**Background**

A coastal survey group searches the seabed for mines and wrecks. It needs an autonomous underwater vehicle that works from a ship without a tether. The group has a plain workshop that can cut, turn, mill and weld, but none of its machines takes a piece as large as a whole hull.

**Goals**

- Work at 300 m, after a proof test at 1.25 times that pressure.
- Reach 8 knots, and survey for 12 hours at 4 knots.
- Hold depth and pitch with no way on, and turn on the spot.
- Steer home at 4 knots after any one propulsion motor has failed.
- Come up by itself after a leak or a computer failure, and within three days if all power is lost.
- Let a person in a boat stop every drive by hand while radios and locating devices stay alive.
- Charge and hand over data with the pressure hull closed. The batteries must come out without disturbing the bow.

**Constraints**

- Four vehicles a year.
- At most 5.5 m long, 1.3 m wide and 1.5 m high over everything, and 1,100 kg in air.
- It carries two side-scan arrays of 1,319 x 76 x 34 mm, 12 kg each. They look out to both sides, 20° below level.
- The ship's saddle fits a cylinder of 700 mm. It has two notches on the centre line, 65 mm wide and 1,074 mm apart. The hook hangs 430 mm aft of the fore notch, with a 25 mm shackle pin.
- The saddle holds the vehicle level during the lift. The lifting gear must bear three times the load of a vehicle still full of seawater. The ship's roll adds 0.2 g sideways.
- A hand line may pull at 500 N.

---

**What the depth and the saddle decide**

At 300 m the sea presses with 1,025 x 9.81 x 300 = 3.0 MPa. The saddle fixes the diameter at 700 mm. If the whole vehicle were a dry hull, 4 m of it alone would displace 0.385 x 4 = 1.54 m³. It would have to weigh nearly 1.6 t to dive, and the limit is 1.1 t.

So only the middle is dry: 1,640 mm of pressure hull between two caps. Bow and tail are open frames under a thin skin, and they flood. They hold the fins, tunnels and thrusters, with foam where room is left. The price is water on the hook, about 740 kg by estimate, until the ends drain.

**A hull that is never machined after welding**

The shell is 6061 plate, 15.88 mm thick, rolled and welded along the keel. Its hoop stress is 3.0 x 342 / 15.88 = 65 MPa, or 81 at the proof test, and a weld in it yields at about 110. Its buckling, with its roundness, has to be worked out. Five ribs stiffen it and carry the rails inside.

A cap with O-rings round its spigot would need a round mouth. Welding spoils that, and no machine here can bore it again. The end rings are therefore milled first and welded with their faces clamped flat, and each cap seals on that face. Two 5.33 mm cords lie in grooves 4 mm deep, a squeeze of 25%. The spigot has 1 mm of play all round and is only a pilot.

The sea's 940 kN then stands on the land inside the inner ring, from radius 301 to 306. That is 9,500 mm², or 99 MPa on average and 123 at the proof test. The cast A356 cap yields at about 165 in T6. The flange tilts under load, which by estimate raises the proof figure to 158 at one edge. This is the hull's tightest margin, too thin for an estimate: tilt and bolt preload must be worked out, or the land widened.

Eight caps a year suit sand casting. It asks for a plain dome of 16 mm wall with 10 mm fillets, and only its boss, flange, spigot and holes are milled.

**Two main thrusters**

By estimate, 8 knots asks for 860 N. One propeller on the axis could give that, but its failure would leave the vehicle adrift, and it can't turn the hull on the spot. Two ducted thrusters stand 240 mm either side of the axis and turn opposite ways.

Each gives 430 N at 1,500 rpm and 18 N m, and its motor is rated at 20, so no gearbox is needed. With one dead, 4 knots takes about a quarter of the full thrust, 215 N. The yaw of 215 x 0.24 = 52 N m needs 33 N at the rudders, 1.6 m behind the centre of mass. The two can give that at a lift coefficient of 0.22.

An air-filled motor would put 30 bar across its shaft seal. These are filled with oil, and a spring behind a rolling diaphragm keeps the oil slightly above sea pressure. The main diaphragm takes up 42 ml either way (3,526 mm² x 12 mm).

**Standing still**

Fins do nothing without way on. Two upright tunnels of 152 mm bore, one in the bow and one in the tail, hold smaller thrusters of 800 W. The vehicle floats half a per cent light, so 900 x 9.81 x 0.005 = 44 N holds it down. Momentum theory, with half the power lost, gives about 200 N from each.

**Three servos for six fins**

Six servos would steer each fin alone. They would also need three more leads, and all ten ports round each cap are taken. One servo therefore turns each pair through a common shaft, which gives up roll control by the fins. Roll is left to the low batteries.

A fin is designed for 400 N. If that acts at mid-chord, 45 mm behind the stock, a pair needs 2 x 400 x 0.045 = 36 N m. The servo gives 40 N m rated and 60 peak through a 100:1 strain wave gear. The 316 stock is weakest at its 20 mm tang, where 400 x 105 / 785 = 54 MPa. It yields at about 205, but the sharp step there needs a fillet.

**Energy, and what stays alive**

Eight bought modules of 29.6 V and 93 Ah hold 22 kWh. At 4 knots the drives take about 0.9 kW and the electronics 0.4, so 12 hours use 16 kWh.

The pack feeds two buses, each through its own contactor. Pulling the plug on the sail opens only the drives' contactor, so computers, modem and radios stay on.

A leak or a lost heartbeat releases a steel weight of 18 kg, worth 16 kg in water, from a permanent magnet. If all current fails, a magnesium bolt in its hanger parts after two days.

**Hook, saddle and hand line**

Held level and flooded, the vehicle is estimated to put 26 kN on the bail: its own weight of 16 kN, and the saddle's push on the hull aft of the hook, which keeps the heavy bow up. Taken as a ring, the bail sees 26,000 x 46 / π over 1,609 mm³, or 237 MPa. That is past the yield of 316. 42CrMo4 tempered after welding yields at about 750, only 5% above three times that. On an estimated load, the rod must be thicker. Four M16 screws stand close to its legs, so that the plate pries little.

Two turned posts of 60 mm enter the notches. If one takes all the side load, it sees 1,640 x 9.81 x 0.2 = 3.2 kN. The hand line has a loop of 9.5 mm steel rod at the fore end of the sail.

**How the pieces are made**

At four vehicles a year, forms and jigs pay but hard tooling doesn't.

- **Frames:** laser-cut 12.7 mm plate, notched together and welded. The root rings and tail longerons are 19 mm, cut by plasma and milled.
- **Skin:** ASA sheet drawn over forms, so each section is split in halves that lift off. Each half is fixed at one station and slides at the others as it warms.
- **Ramps, fin stubs and blister:** printed ASA, since their curves meet the hull.
- **Fins:** milled acetal, one blade for all six places.
- **Propellers:** investment cast, then reamed and broached.
- **Thruster and servo housings:** turned 6061.

Motors, gears, bearings, seals, sensors and connectors are bought.

**Cables, assembly and service**

Moulded cables run from the caps through rubber-lined windows in the bulkheads. The caps' connectors are keyed by kind of circuit, so no plug enters another kind's socket. Hoses join the servos to two oil compensators. Behind each cap the leads hang in a bight, so it can be drawn back and unplugged.

The hull is welded, coated and tested first. The racks slide in, the caps close, and the frames bolt on. Drives, cables, foam, skin, fins and sail follow, and discs hung inside, over openings in the keel, set the trim.

The root rings leave the cap bolts within reach, so the tail comes off with its cap as one. The battery tray then slides out aft. A flank hatch covers the charging and data sockets.

**Check against the brief**

- **300 m and proof test:** not shown; settle the cap's land and the shell's buckling, then test.
- **8 knots:** to be tested; the motors have 10% of torque in hand.
- **12 hours:** met by estimate, 16 of 22 kWh.
- **Hover, turning on the spot, one drive dead:** enough force on paper; to be tested.
- **Coming up by itself:** met for a computer failure and, at 48 of 72 hours, for lost power. In a leak, weight and spare buoyancy together lift about 20 litres of water, and no more. A larger leak stays open, and needs a heavier weight.
- **Stop by hand, closed-hull charging and data, battery access:** met.
- **Size:** met, at 4,893 x 1,166 x 1,296 mm of 5,500 x 1,300 x 1,500.
- **Mass:** met by estimate, 900 of 1,100 kg.
- **Arrays and saddle:** the arrays have only 0.5 mm of room at each end, so their brackets must be jigged to length. The posts' feet, 96 mm wide, must shrink unless the saddle clears them, which the buyer has yet to say.
- **Lifting at three times the load:** open until the bail is thicker; then to be proof-loaded.
- **Side load:** met on paper; it pulls one post's M12 bolt with about 14 kN, and A4-70 yields at 38. If the factor of three holds sideways too, that is 42 kN, and the bolts must be A4-80, which yields at 50.
- **Hand line:** met on paper for a pull straight ahead, with 93 MPa in a tab that yields at 160. A sideways pull puts 500 x 35 / 85 = 206 MPa in the loop, its yield, so it needs thicker rod; a slanting pull is then to be tested.

Weak spots remain. The bail stands 109 mm aft of the estimated centre of mass, so on a free hook the vehicle hangs nose down, and the saddle must hold it. The servo board's motor bridges come out near 390 °C by estimate. That is a fault, and the board needs a path for its heat before it is released. Each thruster's nose seats on two faces at once, so one needs clearance. The printed blister may droop at its overhangs, and needs supports.

design.py (build123d, millimetres) builds the pieces and their assembly, and ends with product, the parts list, where each made piece names the folder of its shop programs. Its other words: bodies: what moves as one, the first standing still; joins: how the copies of a body hold; joints: a tree, each at 0 in the pose drawn; couples: gears, screws, belts and cables; cables: drawn only; order: each copy with the way it comes from, and how far; show: about six seconds of the product at work; stands: false if it is held, hung or bolted down; mounted: what a wall, door or bench holds; yearly: how many are made in a year; spec: the ratings, loads, sizes and flows of such a product; drives: what moves each axis; balances: it walks, flies, swims or balances; unit: two parts of one bought reducer or screw. Part 1 of 6:

FILE: design.py
"""A 5 m autonomous underwater vehicle. x runs aft, -y is port; sizes are measured from the hull's axis."""

import functools
import math
from collections import namedtuple
from types import SimpleNamespace

from build123d import *


AXIS_Z = 565  # the hull's axis above the tip of the lower rudder
PLATE, HEAVY_PLATE = 12.7, 19.05  # frames and bulkheads; root rings and tail longerons
SHELL = 15.88
LEAD_IN, WELD_GAP, PRESS, SLIP = 0.5, 0.15, 0.02, 0.02

# Skin
HULL_R = 350
SKIN = 6
SEAM, BUTT = 1, 2  # along the hull, and across it, where the skin needs room to grow
NOSE_TIP, NOSE_R, NOSE_CUT, NOSE_END, NOSE_SEAM = 170, 280, 182, 730, 760
TAIL_START, TAIL_ARC, TAIL_ANGLE, TAIL_END = 3840, 1900, 21.5, 4790
TAIL_CAP_END, TAIL_CAP_SCREW_Z = 4850, 60
NOSE_SCREWS, BOW_SCREWS, TAIL_SCREWS = (400, 545, 690), (830, 1130, 1450, 1730), (3600, *range(3850, 4701, 170))
FIXED_SCREWS = (NOSE_SCREWS[1], BOW_SCREWS[1], TAIL_SCREWS[3])  # each half is fixed at one station; at the others it slides, by 1.4 mm at most for 30 K
SLIDING_HOLE, SLIDING_SHOULDER, SLIDING_HEAD, SLIDING_THREAD = 11, (8, 6.7), (18, 2), 12
RIM_ANGLES = (-4, 4, 176, 184)
LUG_SCREW_X, LUG_END, LUG_ANGLES, SKIN_BAR = 3562, 3575, (0, 60, 120, 180, 210, 240, 300, 330), 25.4  # a ring of screws round the tail's fore edge
DIAGONALS = (45, 135, 225, 315)
DRAIN_R, NOSE_DRAINS, BOW_DRAINS, TAIL_DRAINS = 35, (670,), (1020, 1150, 1270), (3580, 3670)  # along the keel: it empties in some ten seconds
TAIL_VENT, TAIL_VENT_AT, TAIL_PLUGS, TAIL_PLUG_D = (90, 7), (3730, 234), ((3570, 148), (3770, 154)), 20
HATCH_X, HATCH_R, HATCH_SCREW, HATCH_POST_R, SOCKET_PLATE_Y, SOCKET_PLATE_WIDTH, SOCKET_CIRCLE_R = 3812, 55, 44, 8, 298, 90, 26  # on the starboard flank
BOW_HATCH_X, BOW_HATCH_TOP, BOW_HATCH_CORNER, BOW_HATCH_SHEET = (1420, 1775), 147, 12, 6.35  # on the port flank, from this angle down to the seam
HATCH_RAIL_ANGLES, BOW_HATCH_SCREWS = (151, 177), (1445, 1598, 1750)

# Pressure hull
HULL_FORE, HULL_AFT = 1830, 3470
RING_LENGTH, RING_BODY, MOUTH_R, MOUTH_LEAD_IN = 140, 54, 300, (1, 3)  # the hub tapers to the shell, which keeps the girth weld at 50 MPa
RING_SEAT, BOSS_X, BOSS = 36, 1945, (38.1, 10)
CAP_BOLTS, CAP_BOLT_R, CAP_INSERT = 16, 331, (14, 26, 23)  # each bolt's insert: its outer thread, its length and the depth of its M10
CAP_FLANGE, CAP_SPIGOT, CAP_SPIGOT_R, CAP_INNER_R, CAP_MOUTH_R = 30, 20, MOUTH_R - 1, 276, 278  # the spigot is only a pilot, with play for the welded mouth
DOME_R, DOME_FOOT_R, DOME_WALL, CAP_TOP, CAP_BOSS, CAP_FILLET = 510, 284, 16, 104, 32, 10
CAP_CORD, CAP_GROOVE, CAP_GROOVE_DEPTH, CAP_GROOVES = 5.33, 7, 4, {"Cap O-ring": 306, "Outer cap O-ring": 315}  # face seals, by the inner radii of their grooves; the land inside them bears the sea's load
PORTS, PORT_R = 10, 85
FRAME_BOLT_R, FRAME_BOLT_SPREAD, DOWEL_ANGLES = 330, 5, (22.5, 202.5)
FRAME_BOLT_ANGLES = [a + side * FRAME_BOLT_SPREAD for a in DIAGONALS for side in (-1, 1)]  # a bolt on each side of each longeron
RAIL, RACK_LENGTH = 25.4, 1540
RACK_SHEET, TRAY_Z, TRAY_WIDTH, TRAY_RAIL_Y, DECK_Z, DECK_WIDTH, DECK_RAIL_Y = 6.35, -205, 410, 150, 80, 556, 260
RACK_GUIDE, RACK_GUIDE_WALL, RACK_GUIDE_LENGTH, RACK_PLAY = 19.05, 4.76, 1480, 0.5  # an angle over each edge of each rack
EYE_X, EYE_PLATE, EYE_BOLTS, BAIL_D, BAIL_SPAN, BAIL_HEIGHT = 2790, (220, 96), (76, 26), 25.4, 92, 110
LIFTING_BLOCK, GUIDE_BLOCK, BLOCK_HEIGHT, BLOCK_CORNER = (230, 100), (100, 100), 48, 20
GUIDE_X, GUIDE_R, GUIDE_FOOT_R, GUIDE_HEIGHT, GUIDE_SEAT, GUIDE_SEAT_DEPTH = 2360, 30, 48, 118, 50, 2
POST_SOCKET, POST_BOLT_Z = 20, 40
RIB_X = (2180, GUIDE_X + 100, EYE_X - 160, EYE_X + 160, 3200)  # the torch has 38 mm beside each block
RIB_GAP, RIB_LANDS, RIB_LAND = 1.2, 6, 40  # the gap is for a rolled shell; the lands are filed to fit it
SLIDE_TAPE, RACK_STUD, RACK_SLOT = 0.5, (12, 7), (12.2, 30)  # the stud's shoulder; the width of its slot and of the slot's mouth

# Free-flooding frames
FRAME_R = HULL_R - SKIN - 0.5
ROOT_RING_R, LONGERON, BRACE_FOOT, BRACE_MARGIN = 292, 50, 34, 3
NOSE_BULKHEAD_X, BULKHEAD_X = 330, (740, 1075, 3744)
WINDOW_R, WINDOW_AT, CENTRE_WINDOW_R, LINER = 45, 190, 110, 3
LIMBER_R, LIMBER_ANGLE = 14, 12
FOAM_CORNERS, STERN_FOAM_CORNERS = ((110, 132), (196, 218), (118, 318)), ((110, 132), (165, 187), (102, 252))
FOAM_LENGTH, FOAM_SLEEVE, SECTOR_BOLTS = 146, (12.7, 2), (60, 190)
FLANK_FOAM_CORNERS, FLANK_BOLTS = ((150, 226), (155, 272), (103, 324)), (70, 305)
CONE_FOAM_LENGTH, CONE_FOAM_WIDTH, CONE_BOLT_Z = 186, 160, 110
TRIM_X, TRIM_R, TRIM_SHELF, TRIM_BOLT, TRIM_WASHER = (1675, 4070), 80, 60, 130, 2.5  # a stack of discs in the bow and one in the tail, each over an opening in the keel
TRIM_DISCS = {"Trim weight": (PLATE, (4, 5)), "Fine trim weight": (3.04, (2, 2))}  # thickness, and how many each stack has as built; it takes 7 and 3
ANODE_AT, YOKE_ANODE, COMPENSATOR_Z, COMPENSATOR_BOLT_Y = (240, -135), (120, -55), -140, 55
SHELF_WIDTH = 180
YOKE, YOKE_ARM, YOKE_WINDOW, FOOT_BOLT_Z = PLATE, 80, (180, 56), 11

# Hover tunnels
TUNNEL_OFFSET, TUNNEL_R, TUNNEL_WALL, TUNNEL_END = 120, 85.725, 9.525, 338  # tube with a 6 inch bore
TUNNEL_WEB_Z, TUNNEL_WEB_R, TUNNEL_CABLE_HOLE, GRILLE = 215, 105, 32, 4.76
GRILLE_SCREW_R = TUNNEL_R - TUNNEL_WALL / 2
HANDLE_SPAN, HANDLE_HEIGHT, HANDLE_D = 104, 36, 12.7

# Fins
ROOT_CHORD, TIP_CHORD, SPAN, TRAILING_EDGE, FOIL, FOIL_LAND = 186, 138, 211, 126, 0.2, 2
PLANE_POSE, FIN_TRAVEL = -20, 25
STOCK_D, TANG_D, TANG_LENGTH, TANG_PINS = 25, 20, 110, (60, 95)
FIN_PIN = (6, 30)
FIN_KEY, KEYWAY_DEPTH, KEY_START = (8, 7, 80), 4, 98  # DIN 6885 A
COUPLING_R, COUPLING_START, COUPLING_LENGTH, COUPLING_SCREWS = 22, 92, 100, (22, 82)
BLOCK_LENGTH, BLOCK_HEAD_R, BLOCK_BOLT, FOOT_HEIGHT = 50.8, 24, 37, 18
BUSH_R, BUSH_LENGTH, BUSH_FLANGE, BUSH_PLAY, BUSH_GROOVE = 16, 22, 3, 0.4, (5.4, 1.2)
BOW_FIN_BULKHEAD_X, STERN_FIN_BULKHEAD_X, STOCK_OFFSET = 1345, 4187, 75
STOCK_HEIGHT = STOCK_OFFSET - PLATE / 2
Fin = namedtuple("Fin", "name x z axis pose root stub block")  # root, stub, block: distances from the middle along the stock
FINS = (Fin("bow planes", BOW_FIN_BULKHEAD_X - STOCK_OFFSET, 30, (0, 1, 0), PLANE_POSE, 372, 362, 275),
        Fin("stern planes", STERN_FIN_BULKHEAD_X - STOCK_OFFSET, 0, (0, 1, 0), PLANE_POSE, 362, 350, 248),
        Fin("rudders", STERN_FIN_BULKHEAD_X + STOCK_OFFSET, 0, (0, 0, 1), 0, 354, 334, 226))

# Fin servo: a hollow frameless motor and a size 32 strain wave gear round one through shaft, in oil
SERVO_R, SERVO_BORE_R, SERVO_HALF, SERVO_SCREW_R, SERVO_SCREWS = 67, 55, 70, 61, 6
COVER, COVER_SPIGOT, COVER_GROOVE, COVER_BOLT, COVER_PORT_R = 16, 10, (-7, 4), 95, 38
OUTPUT_BEARING, ROTOR_BEARING, LIP_SEAL = (25, 47, 12), (35, 47, 7), (25, 40, 10)
OUTPUT_HALF, FLANGE_R, FLANGE_Z, FLANGE_SCREW_R = 134, 28, (-52, -44), 22
GEAR_RATIO, GEAR_Z, GEAR_PITCH_R, GEAR_SCREW_R, WAVE_BORE_R = 100, (-28, -18), 40, 50, 17
SERVO_WALL_Z, SERVO_STATOR_R, SERVO_ROTOR_R, SERVO_ROTOR_SEAT_R, HOLLOW_R = -4, 38, 24, 19, 14.6
MOTOR_PLATE_Z, MOTOR_PLATE, BOARD_RIM, BOARD_RIM_R, BOARD_SCREW_R = 24, 9, 4, 44, 48.5
SERVO_BOARD_R, SERVO_BOARD_HOLE_R, BOARD = 53, 15, 1.6
ENCODER_Z, ENCODER_COLLAR, ENCODER_RING, ENCODER_CHIP_R = 40, (18, 2), (30, 50, 10), 28  # the sensor lies just outside the magnet's rim, where its field turns at an even strength
OUTPUT_BODY_R, HUB_SEAT_R = 14, 13  # the encoder's hub passes the seal's track and the bearing's seat free, and stops on the step between these
SERVO_PLUG, SERVO_PLUG_Z = 8, 55
OUTPUT_FLOAT = 0.1  # at each bearing
WIRE_HOLE, MOTOR_SOCKET = (0, -34, 9), (36, -6)
SERVO_CORD, SQUEEZE = 3, 0.78

# Thrusters: direct drive in oil; at 1,500 rpm and 18 N m each main one gives the 430 N that 8 knots ask of it
# crown: how far the piston stands behind the bladder's flange at mid-stroke, and its thickness; stroke: to each side; play: of the spigots, before the coat
MAIN = SimpleNamespace(name="Main", r=65, bore_r=58, tube=200, spigot=32, body=30, nose=92, tip_r=42, cord=3, screw=5, screw_angles=(90, 180, 270), screw_length=20,
                       bearing=(25, 52, 15), seat_r=16, rotor_r=36, end_turns=14, port=16, plug=10, mouth_r=59, mouth=(18, 21), splice_r=35, well=(20, 39, 135), wire=4.5,
                       collar=14, bladder_r=36, fold=5, crown=(6, 4), stroke=12, chamber=52, nose_screw_length=16, spring=(3, 36, 6, 72), play=0.07,
                       straight=40, cone=112, cone_r=42, seal_r=21, sleeve=(31.75, 3.2), spider=16, spider_screw_r=33, vane=10, duct_r=111, vane_play=0.05,
                       hub=60, hub_r=35, hub_bore=20, key=(6, 6, 40), key_depth=3.5, spinner=24, spinner_screw=8, pitch=300, blade=(44, 92))
HOVER = SimpleNamespace(name="Hover", r=40, bore_r=35, tube=150, spigot=24, body=24, nose=52, tip_r=28, cord=2, screw=4, screw_angles=DIAGONALS, screw_length=12,
                        bearing=(15, 35, 11), seat_r=10, rotor_r=20, end_turns=9, port=12, plug=8, mouth_r=35.6, mouth=(14.5, 16.5), splice_r=21, well=(10, 24.5, 180), wire=2.2,
                        collar=12, bladder_r=22, fold=3.5, crown=(3, 3), stroke=7, chamber=30, nose_screw_length=10, spring=(1.6, 20, 5, 40), play=0.03,
                        straight=14, cone=56, cone_r=28, seal_r=14, sleeve=(19.05, 1.9), spider=12, spider_screw_r=22, vane=10, duct_r=76.2, vane_play=1,
                        hub=30, hub_r=22, hub_bore=12, key=(4, 4, 18), key_depth=2.5, spinner=16, spinner_screw=5, pitch=150, blade=(28, 62))
BLADES, TIP_GAP, HUB_GAP, END_FLOAT, SEAL_SEAT, SEAL_HEAD, PILOT, RADIAL_SCREW_Z, VENT_R = 3, 2, 2, 0.4, 8, 24, 2, 11, 3
BLADDER_WALL, SPRING_SEAT, PISTON_RIM = 0.8, 5, 3
POD_X, POD_Y, POD_GAP = 4567, 240, 6
DUCT_LENGTH, DUCT_R, DUCT_EXIT_R, DUCT_LIP = 120, 145, 123, 16
YOKE_X = (POD_X + RADIAL_SCREW_Z, POD_X + MAIN.tube - RADIAL_SCREW_Z)
SKID, SKID_WIDTH, SKID_SCREW_Y = ((4650, -192), (4790, -192), (4822, -176), (4822, -160)), 50.8, 15

# Sail
SAIL_FORE, SAIL_AFT, SAIL_R, SAIL_FOOT, SAIL_TOP, SAIL_DRAFT, SAIL_EDGE, SAIL_WALL = 1045, 1828, 80, 340, 455, 4, 12, 5
RAIL_D, GUARD_FORE, GUARD_POST, GUARD_AFT, GUARD_Y, GUARD_HEIGHT, GUARD_BEND = 9.525, 1030, 1540, 1750, 52, 112, 45
RAIL_HOLE, GUARD_FLOAT, RAIL_WASHER = 10.5, 3, 1  # a rod's hole in the sail; how far a guard's post and aft foot may stand off either way; the washer under each
TOW_LOOP_Z, TOW_LOOP_SPAN, TOW_LOOP_REACH, DECK_PLUG_Z = 384, 42, 70, 407
SAIL_CABLE_X, SAIL_CABLE_R, SAIL_BIGHT, SAIL_LANE, SAIL_VENTS = 1590, 24, (175, 130, 200), 54, (1125, 1470)  # the bight's reach and its two heights
BOW_VENT_X = 1170  # it lets the air out of the bay between two bulkheads
SPACERS = {"Sail spacer": (45, 45, (-32, 32)), "Aft sail spacer": (30, 18, (0,))}  # half widths at foot and head, and the screws across the head
MAST_PLATE, MAST_PLATE_R, TAB_WIDTH, TAB_REACH, TAB_BEND, TAB_ENDS = 6.35, 60, 50, 62, 10, (352, 388)
MAST_PLATE_Z = SAIL_TOP - SAIL_WALL
MASTS = {  # places along and across, then (radius, height) of each tier from the sail up
    "Acoustic modem": ([(1205, 0)], ((42, 14), (28, 72))),
    "Strobe": ([(1305, 0)], ((17, 60), (14, 60))),
    "Transponder": ([(1400, 0)], ((18, 30), (24, 58))),
    "Radio beacon": ([(1537, 0)], ((13, 40), (18, 52))),
    "GNSS antenna": ([(1640, 0)], ((20, 88),)),
    "WLAN antenna": ([(1712, 0)], ((12, 30), (15, 26))),
    "Whip antenna": ([(1790, -35), (1806, 35)], ((22, 114), (9, 162))),
}

# Sonars and sensors
ARRAY_FORE, ARRAY_AFT, ARRAY_AT, ARRAY_TILT, ARRAY_HEIGHT = 1850, 3170, (316, -280), 20, 76
ARRAY_DEPTH, ARRAY_BRACKETS, ARRAY_SCREW_UP = 34, 4, 6
ROOF_ANGLE, ROOF, RAMP_LENGTH, RAMP_SLOPE = 38, 4.76, 225, 0.42
RAMP_SCREWS, RAMP_SEAT, ARRAY_CABLE, ARRAY_CABLE_X, ARRAY_CABLE_NOTCH = ((-47, 25), (-47, -22)), 20, (-69, -21), 1765, 24
OBSTACLE_X, OBSTACLE_R, OBSTACLE_BODY_R, OBSTACLE_BOLT_R = 90, 80, 53, 40
LOG_X, LOG_R, LOG_TOP, LOG_FACE, LOG_BOLT_R = 510, 90, -113, -318, 65
WEIGHT_X, WEIGHT_R, WEIGHT_HEIGHT, WEIGHT_BOTTOM, MAGNET_R, MAGNET_HEIGHT = 1460, 95, 90, -336, 50, 46
CHUTE_R, CHUTE_WALL, CHUTE_BOTTOM, CHUTE_VENT_AT, CHUTE_VENT_R = 101.6, 4.76, -322, 73, 16  # 8 inch tube, in which the weight has 1.8 of play
KEEPER, KEEPER_RECESS, LINK_SEAT, LINK_WELL, WEIGHT_HANDLES = 16, 15, 48, 28, 65
SAFETY_PIN, SAFETY_PIN_Z, SAFETY_PIN_HOLE, SAFETY_PIN_SLOT = (10, 215), -305, 18, (166, 52, 20)  # the slot in the skin: its middle, length and width
BLISTER_AT, BLISTER_SIZE, BLISTER_CROWN, BLISTER_WALL, BLISTER_SCREWS = (1316, -222, -215), (120, 104, 140), 26, 4, (1266, 1366)
PINGER_R, PINGER_HEIGHT = 30, 30
PROBE_X, PROBE_LENGTH, PROBE_R, PROBE_STAND, PROBE_SCREWS, PROBE_CABLE, GROMMET_D = 1610, 160, 33, 10, (1575, 1645), (1480, 231), 20

# Racks: each unit's length, width and height, its places on the deck, its grams and its catalogue name
BATTERY, BATTERY_PITCH, BATTERY_SHIFT, BATTERY_ROWS = (360, 180, 225), 364, 18, (-88, 100)  # a little to starboard, against the gear on the port side
UNITS = {
    "Sonar transceiver": ((300, 180, 130), [(-590, -100)], 11000, "side-scan sonar transceiver 48 V 120 W"),
    "Ethernet switch": ((150, 110, 45), [(-500, 130)], 800, "Ethernet switch, 8 ports, two with PoE, 24 V 24 W"),
    "WLAN radio": ((110, 70, 30), [(-675, 37)], 300, "WLAN access point 2.4 GHz with a coaxial socket, PoE 6 W"),
    "UHF modem": ((120, 70, 35), [(-520, 32)], 400, "UHF radio modem with two coaxial sockets, PoE 10 W"),
    "Hover driver": ((130, 90, 50), [(-675, 130), (680, 0)], 900, "brushless motor driver 150 V 12 A, 24 A peak, CAN"),
    "Computer": ((240, 170, 110), [(-270, -105), (-270, 105)], 4500, "fanless computer with 2 TB storage, 24 V 45 W"),
    "Inertial unit": ((180, 180, 160), [(0, 0)], 4500, "fibre-optic inertial navigation unit 24 V 18 W"),
    "48 V converter": ((160, 80, 50), [(0, -170)], 1100, "isolated DC converter 150 V to 48 V 300 W"),
    "24 V converter": ((160, 80, 50), [(210, -170)], 1300, "isolated DC converter 150 V to 24 V 600 W"),
    "Servo converter": ((130, 80, 50), [(-65, 150)], 900, "isolated DC converter 150 V to 24 V 300 W"),
    "Emergency battery": ((120, 70, 60), [(210, 190)], 900, "lithium iron phosphate battery 12.8 V 6 Ah with protection and thermistor"),
    "Emergency charger": ((100, 60, 35), [(70, 190)], 200, "charger for a 12.8 V lithium iron phosphate battery, 9 to 30 V in, 14.2 V 1 A"),
    "Battery manager": ((110, 100, 45), [(345, 165)], 700, "battery management master for two strings, 150 V, with 150 A shunt, insulation monitor, three relay outputs and CAN"),
    "Charge contactor": ((90, 70, 75), [(460, 165)], 600, "two-pole DC contactor 200 V 50 A, normally open, coil 12 V 3 W"),
    "Contactor": ((90, 70, 75), [(420, -150)], 600, "DC contactor 200 V 150 A with precharge, coil 12 V 6 W"),
    "Hotel contactor": ((60, 50, 55), [(330, -150)], 250, "DC contactor 200 V 20 A with precharge, coil 12 V 2 W"),
    "Fuse block": ((130, 150, 50), [(420, 20)], 1200, "DC fuse and busbar block 150 V, 100 A main, two buses, eight ways"),
    "Main driver": ((230, 130, 70), [(635, -140), (635, 140)], 2600, "brushless motor driver 150 V 40 A, 80 A peak, CAN"),
}
CARDS = {"Safety board": ((130, 84), (215, 75)), "Power board": ((130, 84), (215, -45))}  # size and place
SOCKETS = {  # in two rows along each board, pair by pair
    "Safety board": ("battery", "supply", "charger", "shore", "heartbeat", "fore leak", "depth switch", "aft leak", "magnet", "lights", "hotel", "power plug",
                     "contactor", "stop plug"),
    "Power board": ("bow servo", "obstacle sonar", "stern servo", "velocity log", "rudder servo", "sail", "first computer", "inertial unit", "second computer", "Ethernet switch",
                    "probe", "bus", "depth sensor", "safety board"),
}
SOCKET_ROW, SOCKET_Y, INLETS = 96, 26, {"inlet": (-57, 9), "servo inlet": (-57, -9)}
CARD_MARGIN, STANDOFF, LOOM_Z, BIGHT_Z = 6, 16, 268, -165
EARTH_AT, LUG = (735, 60), 1.6

# Fittings
CONNECTOR_THREAD, CONNECTOR_TIP, LARGE_TIP, SMALL_TIP, MAST_STEM = 18, 62, 32.4, 22.8, 22  # where the cables end
COMPENSATOR_R, JUNCTION_LENGTH, MAGNET_LEAD, PLUG_HOLE = 40, 90, 32, 22  # the hole passes a micro plug of 15.5 mm
SOCKET_NOSE, MAST_PLUG, HOVER_PLUG = 10, (12, 15.5, 30), (14, 19, 50)  # each plug's thread, diameter and length
HULL_CONNECTORS = {  # cap and port of each copy, the radius of its shell, and its contacts. Each kind has its own shell and key, so that no plug enters another kind's socket
    "Thruster connector": ([(1, 3), (1, 7)], 17, "3 contacts of 50 A at 300 V and 5 for signals"),
    "Charge connector": ([(1, 9)], 16, "2 poles of 30 A at 300 V, pilot pair and earth"),
    "Tunnel connector": ([(0, 6), (1, 6)], 15, "3 contacts of 15 A at 300 V and 5 for signals"),
    "Sail connector": ([(0, 3)], 14, "12 contacts of 5 A"),
    "Hull connector": ([(0, 5), (0, 9), (1, 2), (1, 8)], 13, "4 contacts of 5 A for 24 V and CAN"),
    "Ethernet connector": ([(0, 0), (1, 0)], 12, "4 twisted pairs and 2 contacts of 5 A"),
    "Array connector": ([(0, 7), (0, 8)], 11, "one coaxial contact of 1 kV"),
    "Probe connector": ([(0, 1)], 10, "5 contacts of 3 A"),
    "Switch connector": ([(1, 5)], 9, "4 contacts of 3 A"),
    "Magnet connector": ([(0, 4)], 8, "2 contacts of 3 A"),
}

# ISO threads: pitch, clearance hole, cap head, countersunk head, hexagon key
Thread = namedtuple("Thread", "pitch clear head sunk key")
METRIC = {3: Thread(0.5, 3.4, 5.5, 6.72, 2.5), 4: Thread(0.7, 4.5, 7, 8.96, 3), 5: Thread(0.8, 5.5, 8.5, 11.2, 4), 6: Thread(1, 6.6, 10, 13.44, 5),
          8: Thread(1.25, 9, 13, 17.92, 6), 10: Thread(1.5, 11, 16, 22.4, 8), 12: Thread(1.75, 13.5, 18, 26.88, 10), 16: Thread(2, 17.5, 24, 33.6, 14)}
WASHER_D, WASHER = {6: 12, 8: 16}, 1.6  # ISO 7089, under heads that bear on plastics
LOCK_WASHER = {5: (5.4, 9, 2.2), 8: (8.7, 13.5, 2)}  # DIN 25201 wedge pairs: bore, outside, height
DOG_SCREWS = {"Tunnel screw": (6, 12), "Coupling screw": (8, 12)}  # thread and length
DOG_POINT = {6: 4, 8: 5.5}  # ISO 4028: its diameter; it is half as long as the thread is thick
FINE = 1.5  # pitch of connectors and glands


# ---------------------------------------------------------------- Helpers

Bore = namedtuple("Bore", "at d depth tap thread pitch sink ream flat", defaults=(0, 0, 0, 0, 0, False))  # at: the mouth, with z out of the work
FROM_BELOW = (Align.CENTER, Align.CENTER, Align.MIN)
FLIP = Rot(180, 0, 0)


def sin(degrees):
    return math.sin(math.radians(degrees))


def cos(degrees):
    return math.cos(math.radians(degrees))


def place(origin, z_dir, x_dir=None):
    return Plane(origin=origin, x_dir=x_dir, z_dir=z_dir).location


def lift(z):
    return Pos(0, 0, z)


def circle_of(r, angles, z=0):
    """Places on a circle about z; angles is a list or a count."""
    angles = [360 * k / angles for k in range(angles)] if isinstance(angles, int) else angles
    return [Pos(r * cos(a), r * sin(a), z) for a in angles]


def radial(r, angle, z=0):
    """A place on a cylinder about z that looks outward."""
    return place((r * cos(angle), r * sin(angle), z), (cos(angle), sin(angle), 0), (0, 0, 1))


def corners(x, y, z=0):
    return [Pos(a * x, b * y, z) for a in (-1, 1) for b in (-1, 1)]


def plain(at, d, depth, flat=False):
    return Bore(at, d, depth, flat=flat)


def clear(at, m, depth):
    return Bore(at, METRIC[m].clear, depth + 1)


def sunk(at, m, depth):
    return Bore(at, METRIC[m].clear, depth + 1, sink=METRIC[m].sunk)


def counterbored(at, m, above, depth, washer=False):
    """at: the face under the head, which lies above below the surface."""
    return [plain(at * lift(above), WASHER_D[m] + 1 if washer else METRIC[m].head + 1.5, above, flat=True), clear(at, m, depth)]


def tapped(at, m, thread, pitch=0, depth=0):
    pitch = pitch or METRIC[m].pitch
    return Bore(at, round(m - pitch + 0.01, 1), depth or thread + 2.5 * pitch, m, thread, pitch)


def tapped_through(at, m, thickness, pitch=0):
    return tapped(at, m, thickness + 2.5 * (pitch or METRIC[m].pitch), pitch)


def dog_hole(at, m):
    return plain(at, DOG_POINT[m] + 0.1, m / 2 + 0.5)


def reamed(at, d, depth):
    return Bore(at, round(d - (0.2 if d < 13 else 0.5), 1), depth + 1, ream=d)


def outline(points):
    """A face through (x, y) points; (x, y, r) is reached by an arc of radius r, which bulges to the left if r is positive."""
    with BuildSketch() as face:
        with BuildLine():
            for a, b in zip(points, [*points[1:], points[0]]):
                if math.dist(a[:2], b[:2]) > 1e-6:
                    RadiusArc(a[:2], b[:2], b[2]) if len(b) > 2 else Line(a[:2], b[:2])
        make_face()
    return face.sketch.face()


def turned(points, mode=Mode.ADD):
    """Revolves (r, z) points about z."""
    revolve(Plane.XZ * outline(points), Axis.Z, mode=mode)


@functools.cache
def cutter(d, depth, tap, thread, pitch, sink, ream, flat):
    mouth = (tap or ream or d) / 2
    points = [(0, 2), (sink / 2 + 2, 2), (mouth, mouth - sink / 2)] if sink else [(0, 2), (mouth, 2)]
    if tap or ream:
        points += [(mouth, -(thread or depth)), (d / 2, -(thread or depth))]
    with BuildPart() as tool:
        turned(points + [(d / 2, -depth), (0, -depth - (0 if flat else 0.3 * d))])
    return tool.part


def drill(piece, bores):
    """Cuts the holes, and keeps their list and the blank with the piece."""
    blank = piece.part
    add([b.at * cutter(*b[1:]) for b in bores], mode=Mode.SUBTRACT)
    piece.part.blank, piece.part.bores = blank, bores


def o_ring_groove(r, z, cord):
    """The (r, z) points of a groove in a spigot of radius r, from z upward."""
    return [(r, z), (r - SQUEEZE * cord, z), (r - SQUEEZE * cord, z + groove_width(cord)), (r, z + groove_width(cord))]


def groove_width(cord):
    return {2: 3, 3: 4}[cord]


def keyway(r, width, depth, z0, z1):
    """A round-ended keyway on the +x side of a shaft along z."""
    with BuildSketch(Plane.YZ.offset(r - depth)) as slot:
        with Locations((0, (z0 + z1) / 2)):
            SlotOverall(z1 - z0, width, rotation=90)
    extrude(slot.sketch, amount=depth + 1, mode=Mode.SUBTRACT)


def ogive(r, length, tip_r):
    """A nose of two arcs: the radius of its shoulder, and the sine of the slope of the normal where the two meet."""
    shoulder = ((length - tip_r) ** 2 + r**2 - tip_r**2) / (2 * (r - tip_r))
    return shoulder, (length - tip_r) / (shoulder - tip_r)


def skin_arcs(inset):
    """The skin's line, inset below the surface, as stretches (last x, centre x, centre r, radius); a radius of 0 is straight."""
    shoulder, lean = ogive(HULL_R, NOSE_END - NOSE_TIP, NOSE_R)
    return [(NOSE_TIP + NOSE_R - (NOSE_R - inset) * lean, NOSE_TIP + NOSE_R, 0, NOSE_R - inset),
            (NOSE_END, NOSE_END, HULL_R - shoulder, shoulder - inset),
            (TAIL_START, 0, 0, 0),
            (TAIL_START + (TAIL_ARC - inset) * sin(TAIL_ANGLE), TAIL_START, HULL_R - TAIL_ARC, TAIL_ARC - inset),
            (math.inf, 0, 0, 0)]


def skin_r(x, inset=0):
    arcs = skin_arcs(inset)
    last, cx, cr, radius = next(arc for arc in arcs if x <= arc[0])
    if radius:
        return cr + math.sqrt(max(radius**2 - (x - cx) ** 2, 0))
    return HULL_R - inset if x <= TAIL_START else skin_r(arcs[3][0], inset) - (x - arcs[3][0]) * sin(TAIL_ANGLE) / cos(TAIL_ANGLE)


def skin_line(x0, x1, inset=0):
    """The (x, r) points of the skin from x0 to x1, either way."""
    arcs = skin_arcs(inset)
    stops = sorted({x0, x1, *(arc[0] for arc in arcs if min(x0, x1) < arc[0] < max(x0, x1))}, reverse=x1 < x0)
    points = [(x0, skin_r(x0, inset))]
    for a, b in zip(stops, stops[1:]):
        radius = next(arc[3] for arc in arcs if (a + b) / 2 <= arc[0])
        points.append((b, skin_r(b, inset), *([math.copysign(radius, x1 - x0)] if radius else [])))
    return points


def on_skin(x, angle, inset=0):
    """A place on the skin that looks outward; the angle runs from starboard over the top."""
    normal = Vector(skin_r(x - 0.5) - skin_r(x + 0.5), cos(angle), sin(angle)).normalized()
    return place(Vector(x, skin_r(x) * cos(angle), skin_r(x) * sin(angle)) - normal * inset, normal, (0, sin(angle), -cos(angle)))


def skin_body(x0, x1, inset=0):
    with BuildPart() as body:
        revolve(outline([(x0, 0), *skin_line(x0, x1, inset), (x1, 0)]), Axis.X)
    return body.part


def across(x, turn=0):
    """A transverse plate with its fore face at x: its own x lies to starboard and its y upward."""
    return Plane.YZ.offset(x).location * Rot(0, 0, turn)


HULL_MID, HULL_HALF = (HULL_FORE + HULL_AFT) / 2, (HULL_AFT - HULL_FORE) / 2
SHELL_LENGTH = HULL_AFT - HULL_FORE - 2 * RING_LENGTH
ROOT_RING_X = (HULL_FORE - CAP_FLANGE - HEAVY_PLATE / 2, HULL_AFT + CAP_FLANGE + HEAVY_PLATE / 2)
TUNNEL_X = (BULKHEAD_X[0] + PLATE / 2 + TUNNEL_OFFSET, BULKHEAD_X[2] + PLATE / 2 + TUNNEL_OFFSET)
SAIL_POSTS = (("Sail spacer", BULKHEAD_X[1]), ("Sail spacer", BOW_FIN_BULKHEAD_X), ("Aft sail spacer", ROOT_RING_X[0]))


# ---------------------------------------------------------------- Pressure hull

CAP_BOLT_PLACES = circle_of(CAP_BOLT_R, [360 * (k + 0.5) / CAP_BOLTS for k in range(CAP_BOLTS)])
CAP_BOLT_SEAT = CAP_FLANGE - 11
PORT_PLACES = circle_of(PORT_R, PORTS, CAP_TOP)
HULL_INSERTS = ((EYE_X, LIFTING_BLOCK), (GUIDE_X, GUIDE_BLOCK))
BLOCK_TOP = HULL_R + 1
RACK_LOCK_X = RACK_LENGTH / 2 - 16
LEAK_PROBE_AT = Pos(45, -305)
RACK_GUIDE_CORNERS = [(width / 2 + RACK_PLAY + RACK_GUIDE_WALL, z + RACK_PLAY + RACK_GUIDE_WALL) for width, z in ((TRAY_WIDTH, TRAY_Z), (DECK_WIDTH, DECK_Z))]


def window_angle(width):
    """The angle that a window for a block of this width takes of the rolled shell."""
    return 2 * math.degrees(math.asin((width / 2 + WELD_GAP) / (HULL_R - SHELL)))


def make_hull_shell():
    """Rolled plate, welded along the keel; its axis is x. The windows for the two blocks are dressed to fit, and the welds' bevels aren't drawn"""
    with BuildPart() as shell:
        with BuildSketch(Plane.YZ):
            Circle(HULL_R)
            Circle(HULL_R - SHELL, mode=Mode.SUBTRACT)
        extrude(amount=SHELL_LENGTH / 2, both=True)
        for x, (length, width) in HULL_INSERTS:
            with BuildPart(mode=Mode.SUBTRACT) as window:
                with BuildSketch(Plane.XZ.rotated((-window_angle(width) / 2, 0, 0))):
                    with Locations((x - HULL_MID, HULL_R - SHELL / 2)):
                        Rectangle(length + 2 * WELD_GAP, SHELL + 4)
                revolve(axis=Axis.X, revolution_arc=window_angle(width))
                fillet(window.edges().sort_by(SortBy.LENGTH)[:4], BLOCK_CORNER)
    return shell.part


def make_end_ring():
    """Its joint face is z = 0. The cap seals on this face, so that the mouth may go out of round in welding."""
    top = radial(HULL_R - GUIDE_SEAT_DEPTH, 90, -RING_SEAT)
    with BuildPart() as ring:
        turned([(MOUTH_R + MOUTH_LEAD_IN[0], 0), (HULL_R, 0), (HULL_R, -RING_LENGTH), (HULL_R - SHELL, -RING_LENGTH), (MOUTH_R, -RING_BODY), (MOUTH_R, -MOUTH_LEAD_IN[1])])
        with Locations(top):
            Box(2 * RING_SEAT, 2 * GUIDE_FOOT_R, 2 * GUIDE_SEAT_DEPTH, align=FROM_BELOW, mode=Mode.SUBTRACT)  # a flat for a guide post or an anode
        drill(ring, [*(tapped(p, CAP_INSERT[0], CAP_INSERT[1] + 3, FINE) for p in CAP_BOLT_PLACES), tapped(top, 12, 24)])
    return ring.part


def make_flank_boss():
    """On the port side; it takes an eye for a steadying line."""
    with BuildPart() as boss:
        Cylinder(BOSS[0] / 2, BOSS[1], align=FROM_BELOW)
        drill(boss, [tapped_through(lift(BOSS[1]), 8, BOSS[1])])
    return boss.part


def dome_z(r, inset=0):
    return CAP_FLANGE - math.sqrt(DOME_R**2 - DOME_FOOT_R**2) + math.sqrt((DOME_R - inset) ** 2 - r**2)


def dome_r(z, inset=0):
    return math.sqrt((DOME_R - inset) ** 2 - (z - dome_z(0) + DOME_R) ** 2)


def make_end_cap():
    """A cast dome with a flat boss for the connectors, a loose pilot, and two O-ring grooves in its flange, inside the bolts."""
    spigot, floor = CAP_SPIGOT_R, CAP_TOP - CAP_BOSS
    grooves = [p for r in CAP_GROOVES.values() for p in ((r, 0), (r, CAP_GROOVE_DEPTH), (r + CAP_GROOVE, CAP_GROOVE_DEPTH), (r + CAP_GROOVE, 0))]
    with BuildPart() as cap:
        section = outline([(0, floor), (dome_r(floor, DOME_WALL), floor), (CAP_INNER_R, dome_z(CAP_INNER_R, DOME_WALL), DOME_R - DOME_WALL), (CAP_MOUTH_R, -CAP_SPIGOT),
                           (spigot - 1, -CAP_SPIGOT), (spigot, 1 - CAP_SPIGOT), (spigot, 0), *grooves, (FRAME_R, 0), (FRAME_R, CAP_FLANGE), (DOME_FOOT_R, CAP_FLANGE),
                           (dome_r(CAP_TOP), CAP_TOP, -DOME_R), (0, CAP_TOP)])
        inner_corners = [v for v in section.vertices() if v.Y > CAP_GROOVE_DEPTH and min(abs(v.X - r) for r in (CAP_INNER_R, DOME_FOOT_R, dome_r(floor, DOME_WALL))) < 0.01]
        revolve(Plane.XZ * section.fillet_2d(CAP_FILLET, inner_corners), Axis.Z)
        drill(cap, [*(b for p in CAP_BOLT_PLACES for b in counterbored(p * lift(CAP_BOLT_SEAT), 10, CAP_FLANGE - CAP_BOLT_SEAT, CAP_BOLT_SEAT)),
                    *(tapped_through(p, 12, CAP_FLANGE) for p in circle_of(FRAME_BOLT_R, FRAME_BOLT_ANGLES, CAP_FLANGE)),
                    *(reamed(p, 9.98, 16) for p in circle_of(FRAME_BOLT_R, DOWEL_ANGLES, CAP_FLANGE)),
                    *(tapped(p, 20, 20, FINE, CAP_BOSS + 2) for p in [*PORT_PLACES, lift(CAP_TOP)])])
    return cap.part


def make_hull_rib():
    """A ring stiffener with a floor for the battery rails, two ledges for the deck rails, four seats for the guides and a limber hole."""
    floor, ledge = TRAY_Z - RACK_SHEET - SLIDE_TAPE - RAIL, DECK_Z - RACK_SHEET - RAIL
    with BuildPart() as rib:
        with BuildSketch():
            with PolarLocations(HULL_R - SHELL, RIB_LANDS):
                Rectangle(RIB_LAND, RIB_LAND)
            Circle(HULL_R - SHELL - WELD_GAP, mode=Mode.INTERSECT)
            Circle(HULL_R - SHELL - RIB_GAP)
            with BuildSketch(mode=Mode.SUBTRACT):
                Circle(MOUTH_R)
                with Locations((0, floor)):
                    Rectangle(2 * MOUTH_R, MOUTH_R, align=(Align.CENTER, Align.MAX), mode=Mode.SUBTRACT)
                with Locations(*((side * MOUTH_R, ledge - 15) for side in (-1, 1))):
                    RectangleRounded(2 * (MOUTH_R - DECK_RAIL_Y + 22), 30, 6, mode=Mode.SUBTRACT)
                for y, z in RACK_GUIDE_CORNERS:
                    with Locations((0, z)):
                        Rectangle(2 * MOUTH_R, RACK_GUIDE + WELD_GAP, align=(Align.CENTER, Align.MAX), mode=Mode.SUBTRACT)
                        Rectangle(2 * (y + WELD_GAP), RACK_GUIDE + WELD_GAP, align=(Align.CENTER, Align.MAX))
            with Locations((0, -HULL_R + SHELL)):
                Circle(15, mode=Mode.SUBTRACT)
        extrude(amount=PLATE)
        drill(rib, [tapped_through(LEAK_PROBE_AT * lift(PLATE), 4, PLATE)])
    return rib.part


def make_rack_rail():
    with BuildPart() as rail:
        Box(RACK_LENGTH, RAIL, RAIL, align=(Align.CENTER, Align.CENTER, Align.MAX))
        drill(rail, [tapped_through(Pos(side * RACK_LOCK_X, 0), 10, RAIL) for side in (-1, 1)])
    return rail.part


def make_rack_guide():
    """An angle with its corner on the x axis. It holds a rack's edge down, and leads it through the mouth."""
    with BuildPart() as guide:
        with BuildSketch(Plane.YZ):
            Rectangle(RACK_GUIDE, RACK_GUIDE_WALL, align=Align.MIN)
            Rectangle(RACK_GUIDE_WALL, RACK_GUIDE, align=Align.MIN)
        extrude(amount=RACK_GUIDE_LENGTH / 2, both=True)
    return guide.part


def hull_block(size, bores):
    """A block that is welded through the shell, and takes blind screws. Its top is z = 0."""
    with BuildPart() as block:
        with BuildSketch():
            RectangleRounded(*size, BLOCK_CORNER)
        extrude(amount=-BLOCK_HEIGHT)
        drill(block, bores)
    return block.part


def make_lifting_block():
    return hull_block(LIFTING_BLOCK, [tapped(p, 16, 29) for p in corners(*EYE_BOLTS)])


def make_guide_block():
    depth = BLOCK_TOP - HULL_R + GUIDE_SEAT_DEPTH
    return hull_block(GUIDE_BLOCK, [plain(Pos(), GUIDE_SEAT, depth, flat=True), tapped(lift(-depth), 12, 24)])


def make_eye_plate():
    """Its bolts stand close beside the bail's legs, so that it pries little."""
    with BuildPart() as plate:
        with BuildSketch():
            RectangleRounded(*EYE_PLATE, 18)
            with GridLocations(BAIL_SPAN, 0, 2, 1):
                Circle(BAIL_D / 2 + WELD_GAP, mode=Mode.SUBTRACT)
        extrude(amount=HEAVY_PLATE)
        drill(plate, [sunk(p, 16, HEAVY_PLATE) for p in corners(*EYE_BOLTS, HEAVY_PLATE)])
    return plate.part


def bent_loop(d, span, height, bend, screw=0):
    """A rod bent to a U that stands on z = 0, with its ends tapped."""
    with BuildPart() as loop:
        with BuildLine(Plane.XZ):
            FilletPolyline((-span / 2, 0), (-span / 2, height), (span / 2, height), (span / 2, 0), radius=bend)
        with BuildSketch():
            with Locations((-span / 2, 0)):
                Circle(d / 2)
        sweep()
        if screw:
            drill(loop, [tapped(Pos(side * span / 2, 0) * FLIP, screw, 2.5 * screw) for side in (-1, 1)])
    loop.part.rod = d, span, height, bend
    return loop.part


def make_lifting_bail():
    """It takes a 25 mm shackle pin, and three times the 26 kN that it bears while the saddle holds the flooded vehicle level."""
    return bent_loop(BAIL_D, BAIL_SPAN, BAIL_HEIGHT, BAIL_SPAN / 2 - 1)


def make_guide_post():
    """It enters a notch of the ship's saddle. Its seat is z = 0."""
    foot, top, seat = GUIDE_SEAT_DEPTH + 1.5, GUIDE_SEAT_DEPTH + GUIDE_HEIGHT, GUIDE_SEAT / 2 - 0.15
    with BuildPart() as post:
        turned([(METRIC[12].clear / 2, 0), (seat - LEAD_IN, 0), (seat, LEAD_IN), (seat, foot), (GUIDE_FOOT_R, foot), (GUIDE_FOOT_R, foot + 10), (GUIDE_R, foot + 42),
                (GUIDE_R, top - 5), (GUIDE_R - 5, top), (POST_SOCKET / 2, top), (POST_SOCKET / 2, POST_BOLT_Z), (METRIC[12].clear / 2, POST_BOLT_Z)])
    return post.part


# ---------------------------------------------------------------- Side-scan arrays

ARRAY_FACE = Pos(*ARRAY_AT) * Rot(0, 0, -ARRAY_TILT)  # in a transverse plate on the starboard side: x out of the face, y up along it
ROOF_EDGE = ARRAY_FACE * Pos(0, ARRAY_HEIGHT / 2 + 0.5) * Rot(0, 0, ARRAY_TILT - ROOF_ANGLE)
FLOOR_EDGE = ARRAY_FACE * Pos(0, -ARRAY_HEIGHT / 2 - 0.5)
BRACKET_X = [ARRAY_FORE + k * (ARRAY_AFT - ARRAY_FORE - PLATE) / (ARRAY_BRACKETS - 1) for k in range(ARRAY_BRACKETS)]
SKIN_SCREW_AT = (HULL_R - 1) * cos(DIAGONALS[0])


def strip_width(edge):
    """How far a strip runs inward from its edge until it meets the hull."""
    start, way = edge.position, edge.x_axis.direction
    return round(start.dot(way) - math.sqrt(start.dot(way) ** 2 - start.length**2 + HULL_R**2) - WELD_GAP, 1)


def sonar_section(over, front):
    """The room between roof and floor, and over beyond each, from the hull out to front ahead of the array's face."""
    with BuildSketch() as section:
        with Locations(FLOOR_EDGE * Pos(front, -over)):
            Rectangle(150, 150, align=(Align.MAX, Align.MIN))
        with Locations(ROOF_EDGE * Pos(0, over)):
            Rectangle(500, 200, align=(Align.CENTER, Align.MIN), mode=Mode.SUBTRACT)
        Circle(HULL_R + 0.05 * over, mode=Mode.SUBTRACT)
    return section.sketch


def make_sonar_bracket():
    with BuildPart() as bracket:
        extrude(sonar_section(0, -ARRAY_DEPTH), amount=PLATE)
        drill(bracket, [*(tapped_through(ARRAY_FACE * Pos(*p, PLATE), 6, PLATE) for p in RAMP_SCREWS), plain(ARRAY_FACE * Pos(*ARRAY_CABLE, PLATE), PLUG_HOLE, PLATE + 1),
                        tapped(ARRAY_FACE * place((-ARRAY_DEPTH, ARRAY_SCREW_UP, PLATE / 2), (1, 0, 0)), 6, 14)])
    return bracket.part


def sonar_strip(width, opening, y):
    """One opening lies between each two brackets: the floor drains, and the roof lets the air out"""
    with BuildPart() as strip:
        with BuildSketch():
            Rectangle(ARRAY_AFT - ARRAY_FORE, width)
            with Locations((0, y)), GridLocations(BRACKET_X[1] - BRACKET_X[0], 0, ARRAY_BRACKETS - 1, 1):
                SlotOverall(*opening, mode=Mode.SUBTRACT)
        extrude(amount=ROOF)
    return strip.part


def make_sonar_roof():
    return sonar_strip(strip_width(ROOF_EDGE), (12, 6), 12 - strip_width(ROOF_EDGE) / 2)


def make_sonar_floor():
    return sonar_strip(strip_width(FLOOR_EDGE), (60, 12), 0)

def sonar_ramp(hand):
    """The fairing at the end of an array; it stands on its bracket at z = 0. hand: 1, or -1 for the mirrored one."""
    face = Plane(ARRAY_FACE)
    with BuildPart() as ramp:
        extrude(sonar_section(ROOF, 0), amount=RAMP_LENGTH)
        fillet(ramp.edges().filter_by(Axis.Z), 3)
        split(bisect_by=Plane(face.origin, z_dir=face.x_dir + Vector(0, 0, RAMP_SLOPE)), keep=Keep.BOTTOM)
        with BuildPart(mode=Mode.SUBTRACT):  # the cable's way
            with BuildSketch(face):
                with Locations(Pos(*ARRAY_CABLE) * Pos(-20, 0)):
                    SlotOverall(60, 22)
            extrude(amount=RAMP_LENGTH)
            split(bisect_by=Plane(face.from_local_coords((*ARRAY_CABLE, 92)), z_dir=face.x_dir + Vector(0, 0, 0.8)), keep=Keep.BOTTOM)
        with Locations(place((SKIN_SCREW_AT, -SKIN_SCREW_AT, ARRAY_FORE - BOW_SCREWS[-1]), (1, -1, 0))):  # room for the head of a skin screw
            Cylinder(SLIDING_HEAD[0] / 2 + 3, 2 * SLIDING_HEAD[1], align=FROM_BELOW, mode=Mode.SUBTRACT)
        seats = [(ARRAY_FACE * Pos(*p)).position for p in RAMP_SCREWS]
        if hand < 0:
            mirror(about=Plane.YZ, mode=Mode.REPLACE)
        # Its screws go in from outside, so that it comes off with the array in place
        drill(ramp, [b for p in seats for b in counterbored(Pos(hand * p.X, p.Y, RAMP_SEAT), 6, RAMP_LENGTH / 2, RAMP_SEAT, washer=True)])
    return ramp.part


def make_right_ramp():
    return sonar_ramp(1)


def make_left_ramp():
    return sonar_ramp(-1)


# ---------------------------------------------------------------- Racks

BATTERY_PLACES = [Pos(BATTERY_SHIFT + (k - 1.5) * BATTERY_PITCH, y) for y in BATTERY_ROWS for k in range(4)]


def unit_feet(size):
    return [Pos(side * (size[0] / 2 - 20), side * (size[1] / 2 - 20)) for side in (-1, 1)]


def card_feet(size):
    return list(GridLocations(size[0] / 2 - CARD_MARGIN, size[1] - 2 * CARD_MARGIN, 3, 2))


def socket_at(board, name):
    if name in INLETS:
        return INLETS[name]
    column, row = divmod(SOCKETS[board].index(name), 2)
    return SOCKET_ROW * (column / (len(SOCKETS[board]) / 2 - 1) - 0.5), SOCKET_Y * (2 * row - 1)


BATTERY_FEET = [p * Pos(side * (BATTERY[0] / 2 - 40), 0) for p in BATTERY_PLACES for side in (-1, 1)]
TRAY_LOCKS = corners(RACK_LOCK_X, TRAY_RAIL_Y)
UNIT_FEET = [Pos(*p) * foot for size, places, *_ in UNITS.values() for p in places for foot in unit_feet(size)]
CARD_FEET = [Pos(*p) * foot for size, p in CARDS.values() for foot in card_feet(size)]


def make_battery_tray():
    """Its top is z = 0. Its fore end slides under two studs, so that it comes out with only the aft cap off; the hole at its aft end is for a hook."""
    end = -RACK_LENGTH / 2
    with BuildPart() as tray:
        with BuildSketch():
            RectangleRounded(RACK_LENGTH, TRAY_WIDTH, 12)
            with Locations(*BATTERY_PLACES):
                SlotOverall(200, 70, mode=Mode.SUBTRACT)
            with Locations(*BATTERY_FEET):
                Circle(METRIC[8].clear / 2, mode=Mode.SUBTRACT)
            with Locations(*TRAY_LOCKS[2:]):
                Circle(METRIC[10].clear / 2, mode=Mode.SUBTRACT)
            with Locations(*((end, side * TRAY_RAIL_Y) for side in (-1, 1))):
                SlotCenterToCenter(RACK_LENGTH - 2 * RACK_LOCK_X, RACK_SLOT[0], mode=Mode.SUBTRACT)
                RegularPolygon(RACK_SLOT[1] / 2, 4, mode=Mode.SUBTRACT)
            with Locations((RACK_LOCK_X, 0)):
                Circle(7, mode=Mode.SUBTRACT)
        extrude(amount=-RACK_SHEET)
    return tray.part


def make_electronics_deck():
    """Its top is z = 0. The drivers and converters lose their heat through it to the rails and the hull."""
    with BuildPart() as deck:
        with BuildSketch():
            RectangleRounded(RACK_LENGTH, DECK_WIDTH, 12)
            with Locations(*corners(RACK_LOCK_X, DECK_RAIL_Y)):
                Circle(METRIC[10].clear / 2, mode=Mode.SUBTRACT)
        extrude(amount=-RACK_SHEET)
        drill(deck, [*(clear(p, 5, RACK_SHEET) for p in UNIT_FEET), *(plain(p, 4.2, RACK_SHEET + 1) for p in CARD_FEET), tapped_through(Pos(*EARTH_AT), 5, RACK_SHEET)])
    return deck.part


def card(size):
    with BuildPart() as board:
        with BuildSketch():
            RectangleRounded(*size, 3)
            with Locations(*card_feet(size)):
                Circle(1.6, mode=Mode.SUBTRACT)
        extrude(amount=BOARD)
    return board.part


def make_safety_board():
    return card(CARDS["Safety board"][0])


def make_power_board():
    return card(CARDS["Power board"][0])


# ---------------------------------------------------------------- Frames

LONGERON_INSET = SKIN + 0.3
SECTOR_HOLES = [Pos(side * SECTOR_BOLTS[0], SECTOR_BOLTS[1]) for side in (-1, 1)]
FLANK_HOLES = [Pos(side * FLANK_BOLTS[0], FLANK_BOLTS[1]) for side in (-1, 1)]
COMPENSATOR_FEET = [Pos(side * COMPENSATOR_BOLT_Y, COMPENSATOR_Z) for side in (-1, 1)]
JUNCTION_FEET = [Pos(side * 55, 0) for side in (-1, 1)]
CONE_BOLTS = [Pos(0, side * CONE_BOLT_Z) for side in (-1, 1)]
YOKE_ANODES = [Pos(side * YOKE_ANODE[0], YOKE_ANODE[1]) for side in (-1, 1)]
SHELF_FORE, SHELF_AFT = NOSE_BULKHEAD_X + PLATE / 2, BULKHEAD_X[0] - PLATE / 2
KEEPER_Z = WEIGHT_BOTTOM + WEIGHT_HEIGHT - KEEPER_RECESS
WEIGHT_SHELF_Z = KEEPER_Z + KEEPER + MAGNET_HEIGHT


def frame_r(x, thickness=PLATE):
    return round(min(skin_r(x + side * thickness / 2, SKIN + 0.5) for side in (-1, 1)), 1)


def cut_notches(x, thickness=PLATE):
    """Four notches for the longerons, in the sketch of a transverse plate."""
    bottom = min(skin_r(x + side * thickness / 2, LONGERON_INSET + LONGERON) for side in (-1, 1)) - WELD_GAP
    with PolarLocations(round(bottom, 1), 4, DIAGONALS[0]):
        Rectangle(2 * LONGERON, (PLATE if x < HULL_MID else HEAVY_PLATE) + 2 * WELD_GAP, align=(Align.MIN, Align.CENTER), mode=Mode.SUBTRACT)


def cut_windows(at=WINDOW_AT, r=WINDOW_R, angles=DIAGONALS):
    with BuildSketch() as windows:
        with Locations(*circle_of(at, angles)):
            Circle(r)
    add(windows.sketch, mode=Mode.SUBTRACT)


def cut_bay(low, high, corner):
    """A window right across a plate between two heights, inside its rim."""
    with BuildSketch() as window:
        Circle(ROOT_RING_R)
        with Locations((0, (low + high) / 2)):
            Rectangle(2 * FRAME_R, high - low, mode=Mode.INTERSECT)
        fillet([v for v in window.vertices() if min(abs(v.Y - low), abs(v.Y - high)) < 0.01], corner)
    add(window.sketch, mode=Mode.SUBTRACT)


def cut_limbers(r):
    """Notches in the rim let air along the crown and water along the keel."""
    with PolarLocations(r, 4, LIMBER_ANGLE):
        Circle(LIMBER_R, mode=Mode.SUBTRACT)


def sector_holes(turns, holes=SECTOR_HOLES):
    return [Rot(0, 0, a) * p for a in turns for p in holes]


def rim_holes(angles, thickness=PLATE):
    return [tapped(radial(FRAME_R, a, thickness / 2), 6, 21) for a in angles]


def face_holes(places, m):
    return [tapped_through(p * lift(PLATE), m, PLATE) for p in places]


def drive_feet(fin):
    """The bolts of a fin's servo and pillow blocks, in its bulkhead."""
    feet = [*corners(SERVO_HALF + COVER / 2, COVER_BOLT), *corners(fin.block + BLOCK_LENGTH / 2, BLOCK_BOLT)]
    return [Pos(0, fin.z) * Rot(0, 0, 90 * fin.axis[2]) * p for p in feet]


def make_root_ring():
    """The cap's bolts are reached through it, so that the bow or tail comes off with its cap as one."""
    with BuildPart() as ring:
        with BuildSketch():
            Circle(FRAME_R)
            Circle(ROOT_RING_R, mode=Mode.SUBTRACT)
        extrude(amount=HEAVY_PLATE)
        drill(ring, [*(clear(p, 12, HEAVY_PLATE) for p in circle_of(FRAME_BOLT_R, FRAME_BOLT_ANGLES, HEAVY_PLATE)),
                     *(plain(p * lift(HEAVY_PLATE), METRIC[10].head + 2, HEAVY_PLATE + 1) for p in CAP_BOLT_PLACES),
                     *(plain(p, 10.2, HEAVY_PLATE + 1) for p in circle_of(FRAME_BOLT_R, DOWEL_ANGLES, HEAVY_PLATE)), *rim_holes(RIM_ANGLES, HEAVY_PLATE)])
    return ring.part


def make_bulkhead():
    """Cut away to its rim, a floor and the beams for the tunnel's webs and the log's shelf, to keep the bow light."""
    with BuildPart() as plate:
        with BuildSketch():
            Circle(FRAME_R)
            cut_bay(LOG_TOP + 3 * PLATE, SECTOR_BOLTS[1] - 14, 30)
            cut_bay(TUNNEL_WEB_Z + 16, FRAME_R, 10)
            cut_bay(-FRAME_R, -TUNNEL_WEB_Z - 16, 10)
            cut_windows(angles=DIAGONALS[2:])
            cut_windows(WINDOW_AT - 25, WINDOW_R - 10, [270])
            cut_notches(BULKHEAD_X[0])
            cut_limbers(FRAME_R)
        extrude(amount=PLATE)
        drill(plate, [*face_holes(SECTOR_HOLES + sector_holes((90, 270), FLANK_HOLES), 8), *face_holes([Pos(*ANODE_AT)], 12), *rim_holes(RIM_ANGLES)])
    return plate.part


def make_tail_bulkhead():
    with BuildPart() as plate:
        with BuildSketch():
            Circle(FRAME_R)
            Circle(CENTRE_WINDOW_R, mode=Mode.SUBTRACT)
            cut_windows()
            cut_notches(BULKHEAD_X[2])
            cut_limbers(FRAME_R)
        extrude(amount=PLATE)
        drill(plate, [*face_holes(sector_holes(range(0, 360, 90)), 8), *face_holes([Pos(*ANODE_AT)], 12), *rim_holes(RIM_ANGLES)])
    return plate.part


def make_nose_bulkhead():
    with BuildPart() as plate:
        with BuildSketch():
            Circle(frame_r(NOSE_BULKHEAD_X))
            Circle(20, mode=Mode.SUBTRACT)
            cut_windows(105, 25)
            cut_windows(145, 55, (0, 90, 180))
            cut_notches(NOSE_BULKHEAD_X)
        extrude(amount=PLATE)
        drill(plate, [clear(p, 6, PLATE) for p in circle_of(OBSTACLE_BOLT_R, 4, PLATE)])
    return plate.part


def fin_bulkhead(x, fins, bores):
    with BuildPart() as plate:
        with BuildSketch():
            Circle(frame_r(x))
            cut_windows()
            if x < HULL_MID:  # to keep the bow light
                cut_bay(TUNNEL_WEB_Z + 16, FRAME_R, 10)
                cut_bay(-FRAME_R, -TUNNEL_WEB_Z - 16, 10)
                cut_windows(WINDOW_AT, 72, (0, 180))
            cut_notches(x)
            cut_limbers(frame_r(x))
        extrude(amount=PLATE)
        drill(plate, [*face_holes([*(p for fin in fins for p in drive_feet(fin)), *SECTOR_HOLES], 8), *face_holes(COMPENSATOR_FEET, 6), *bores])
    return plate.part
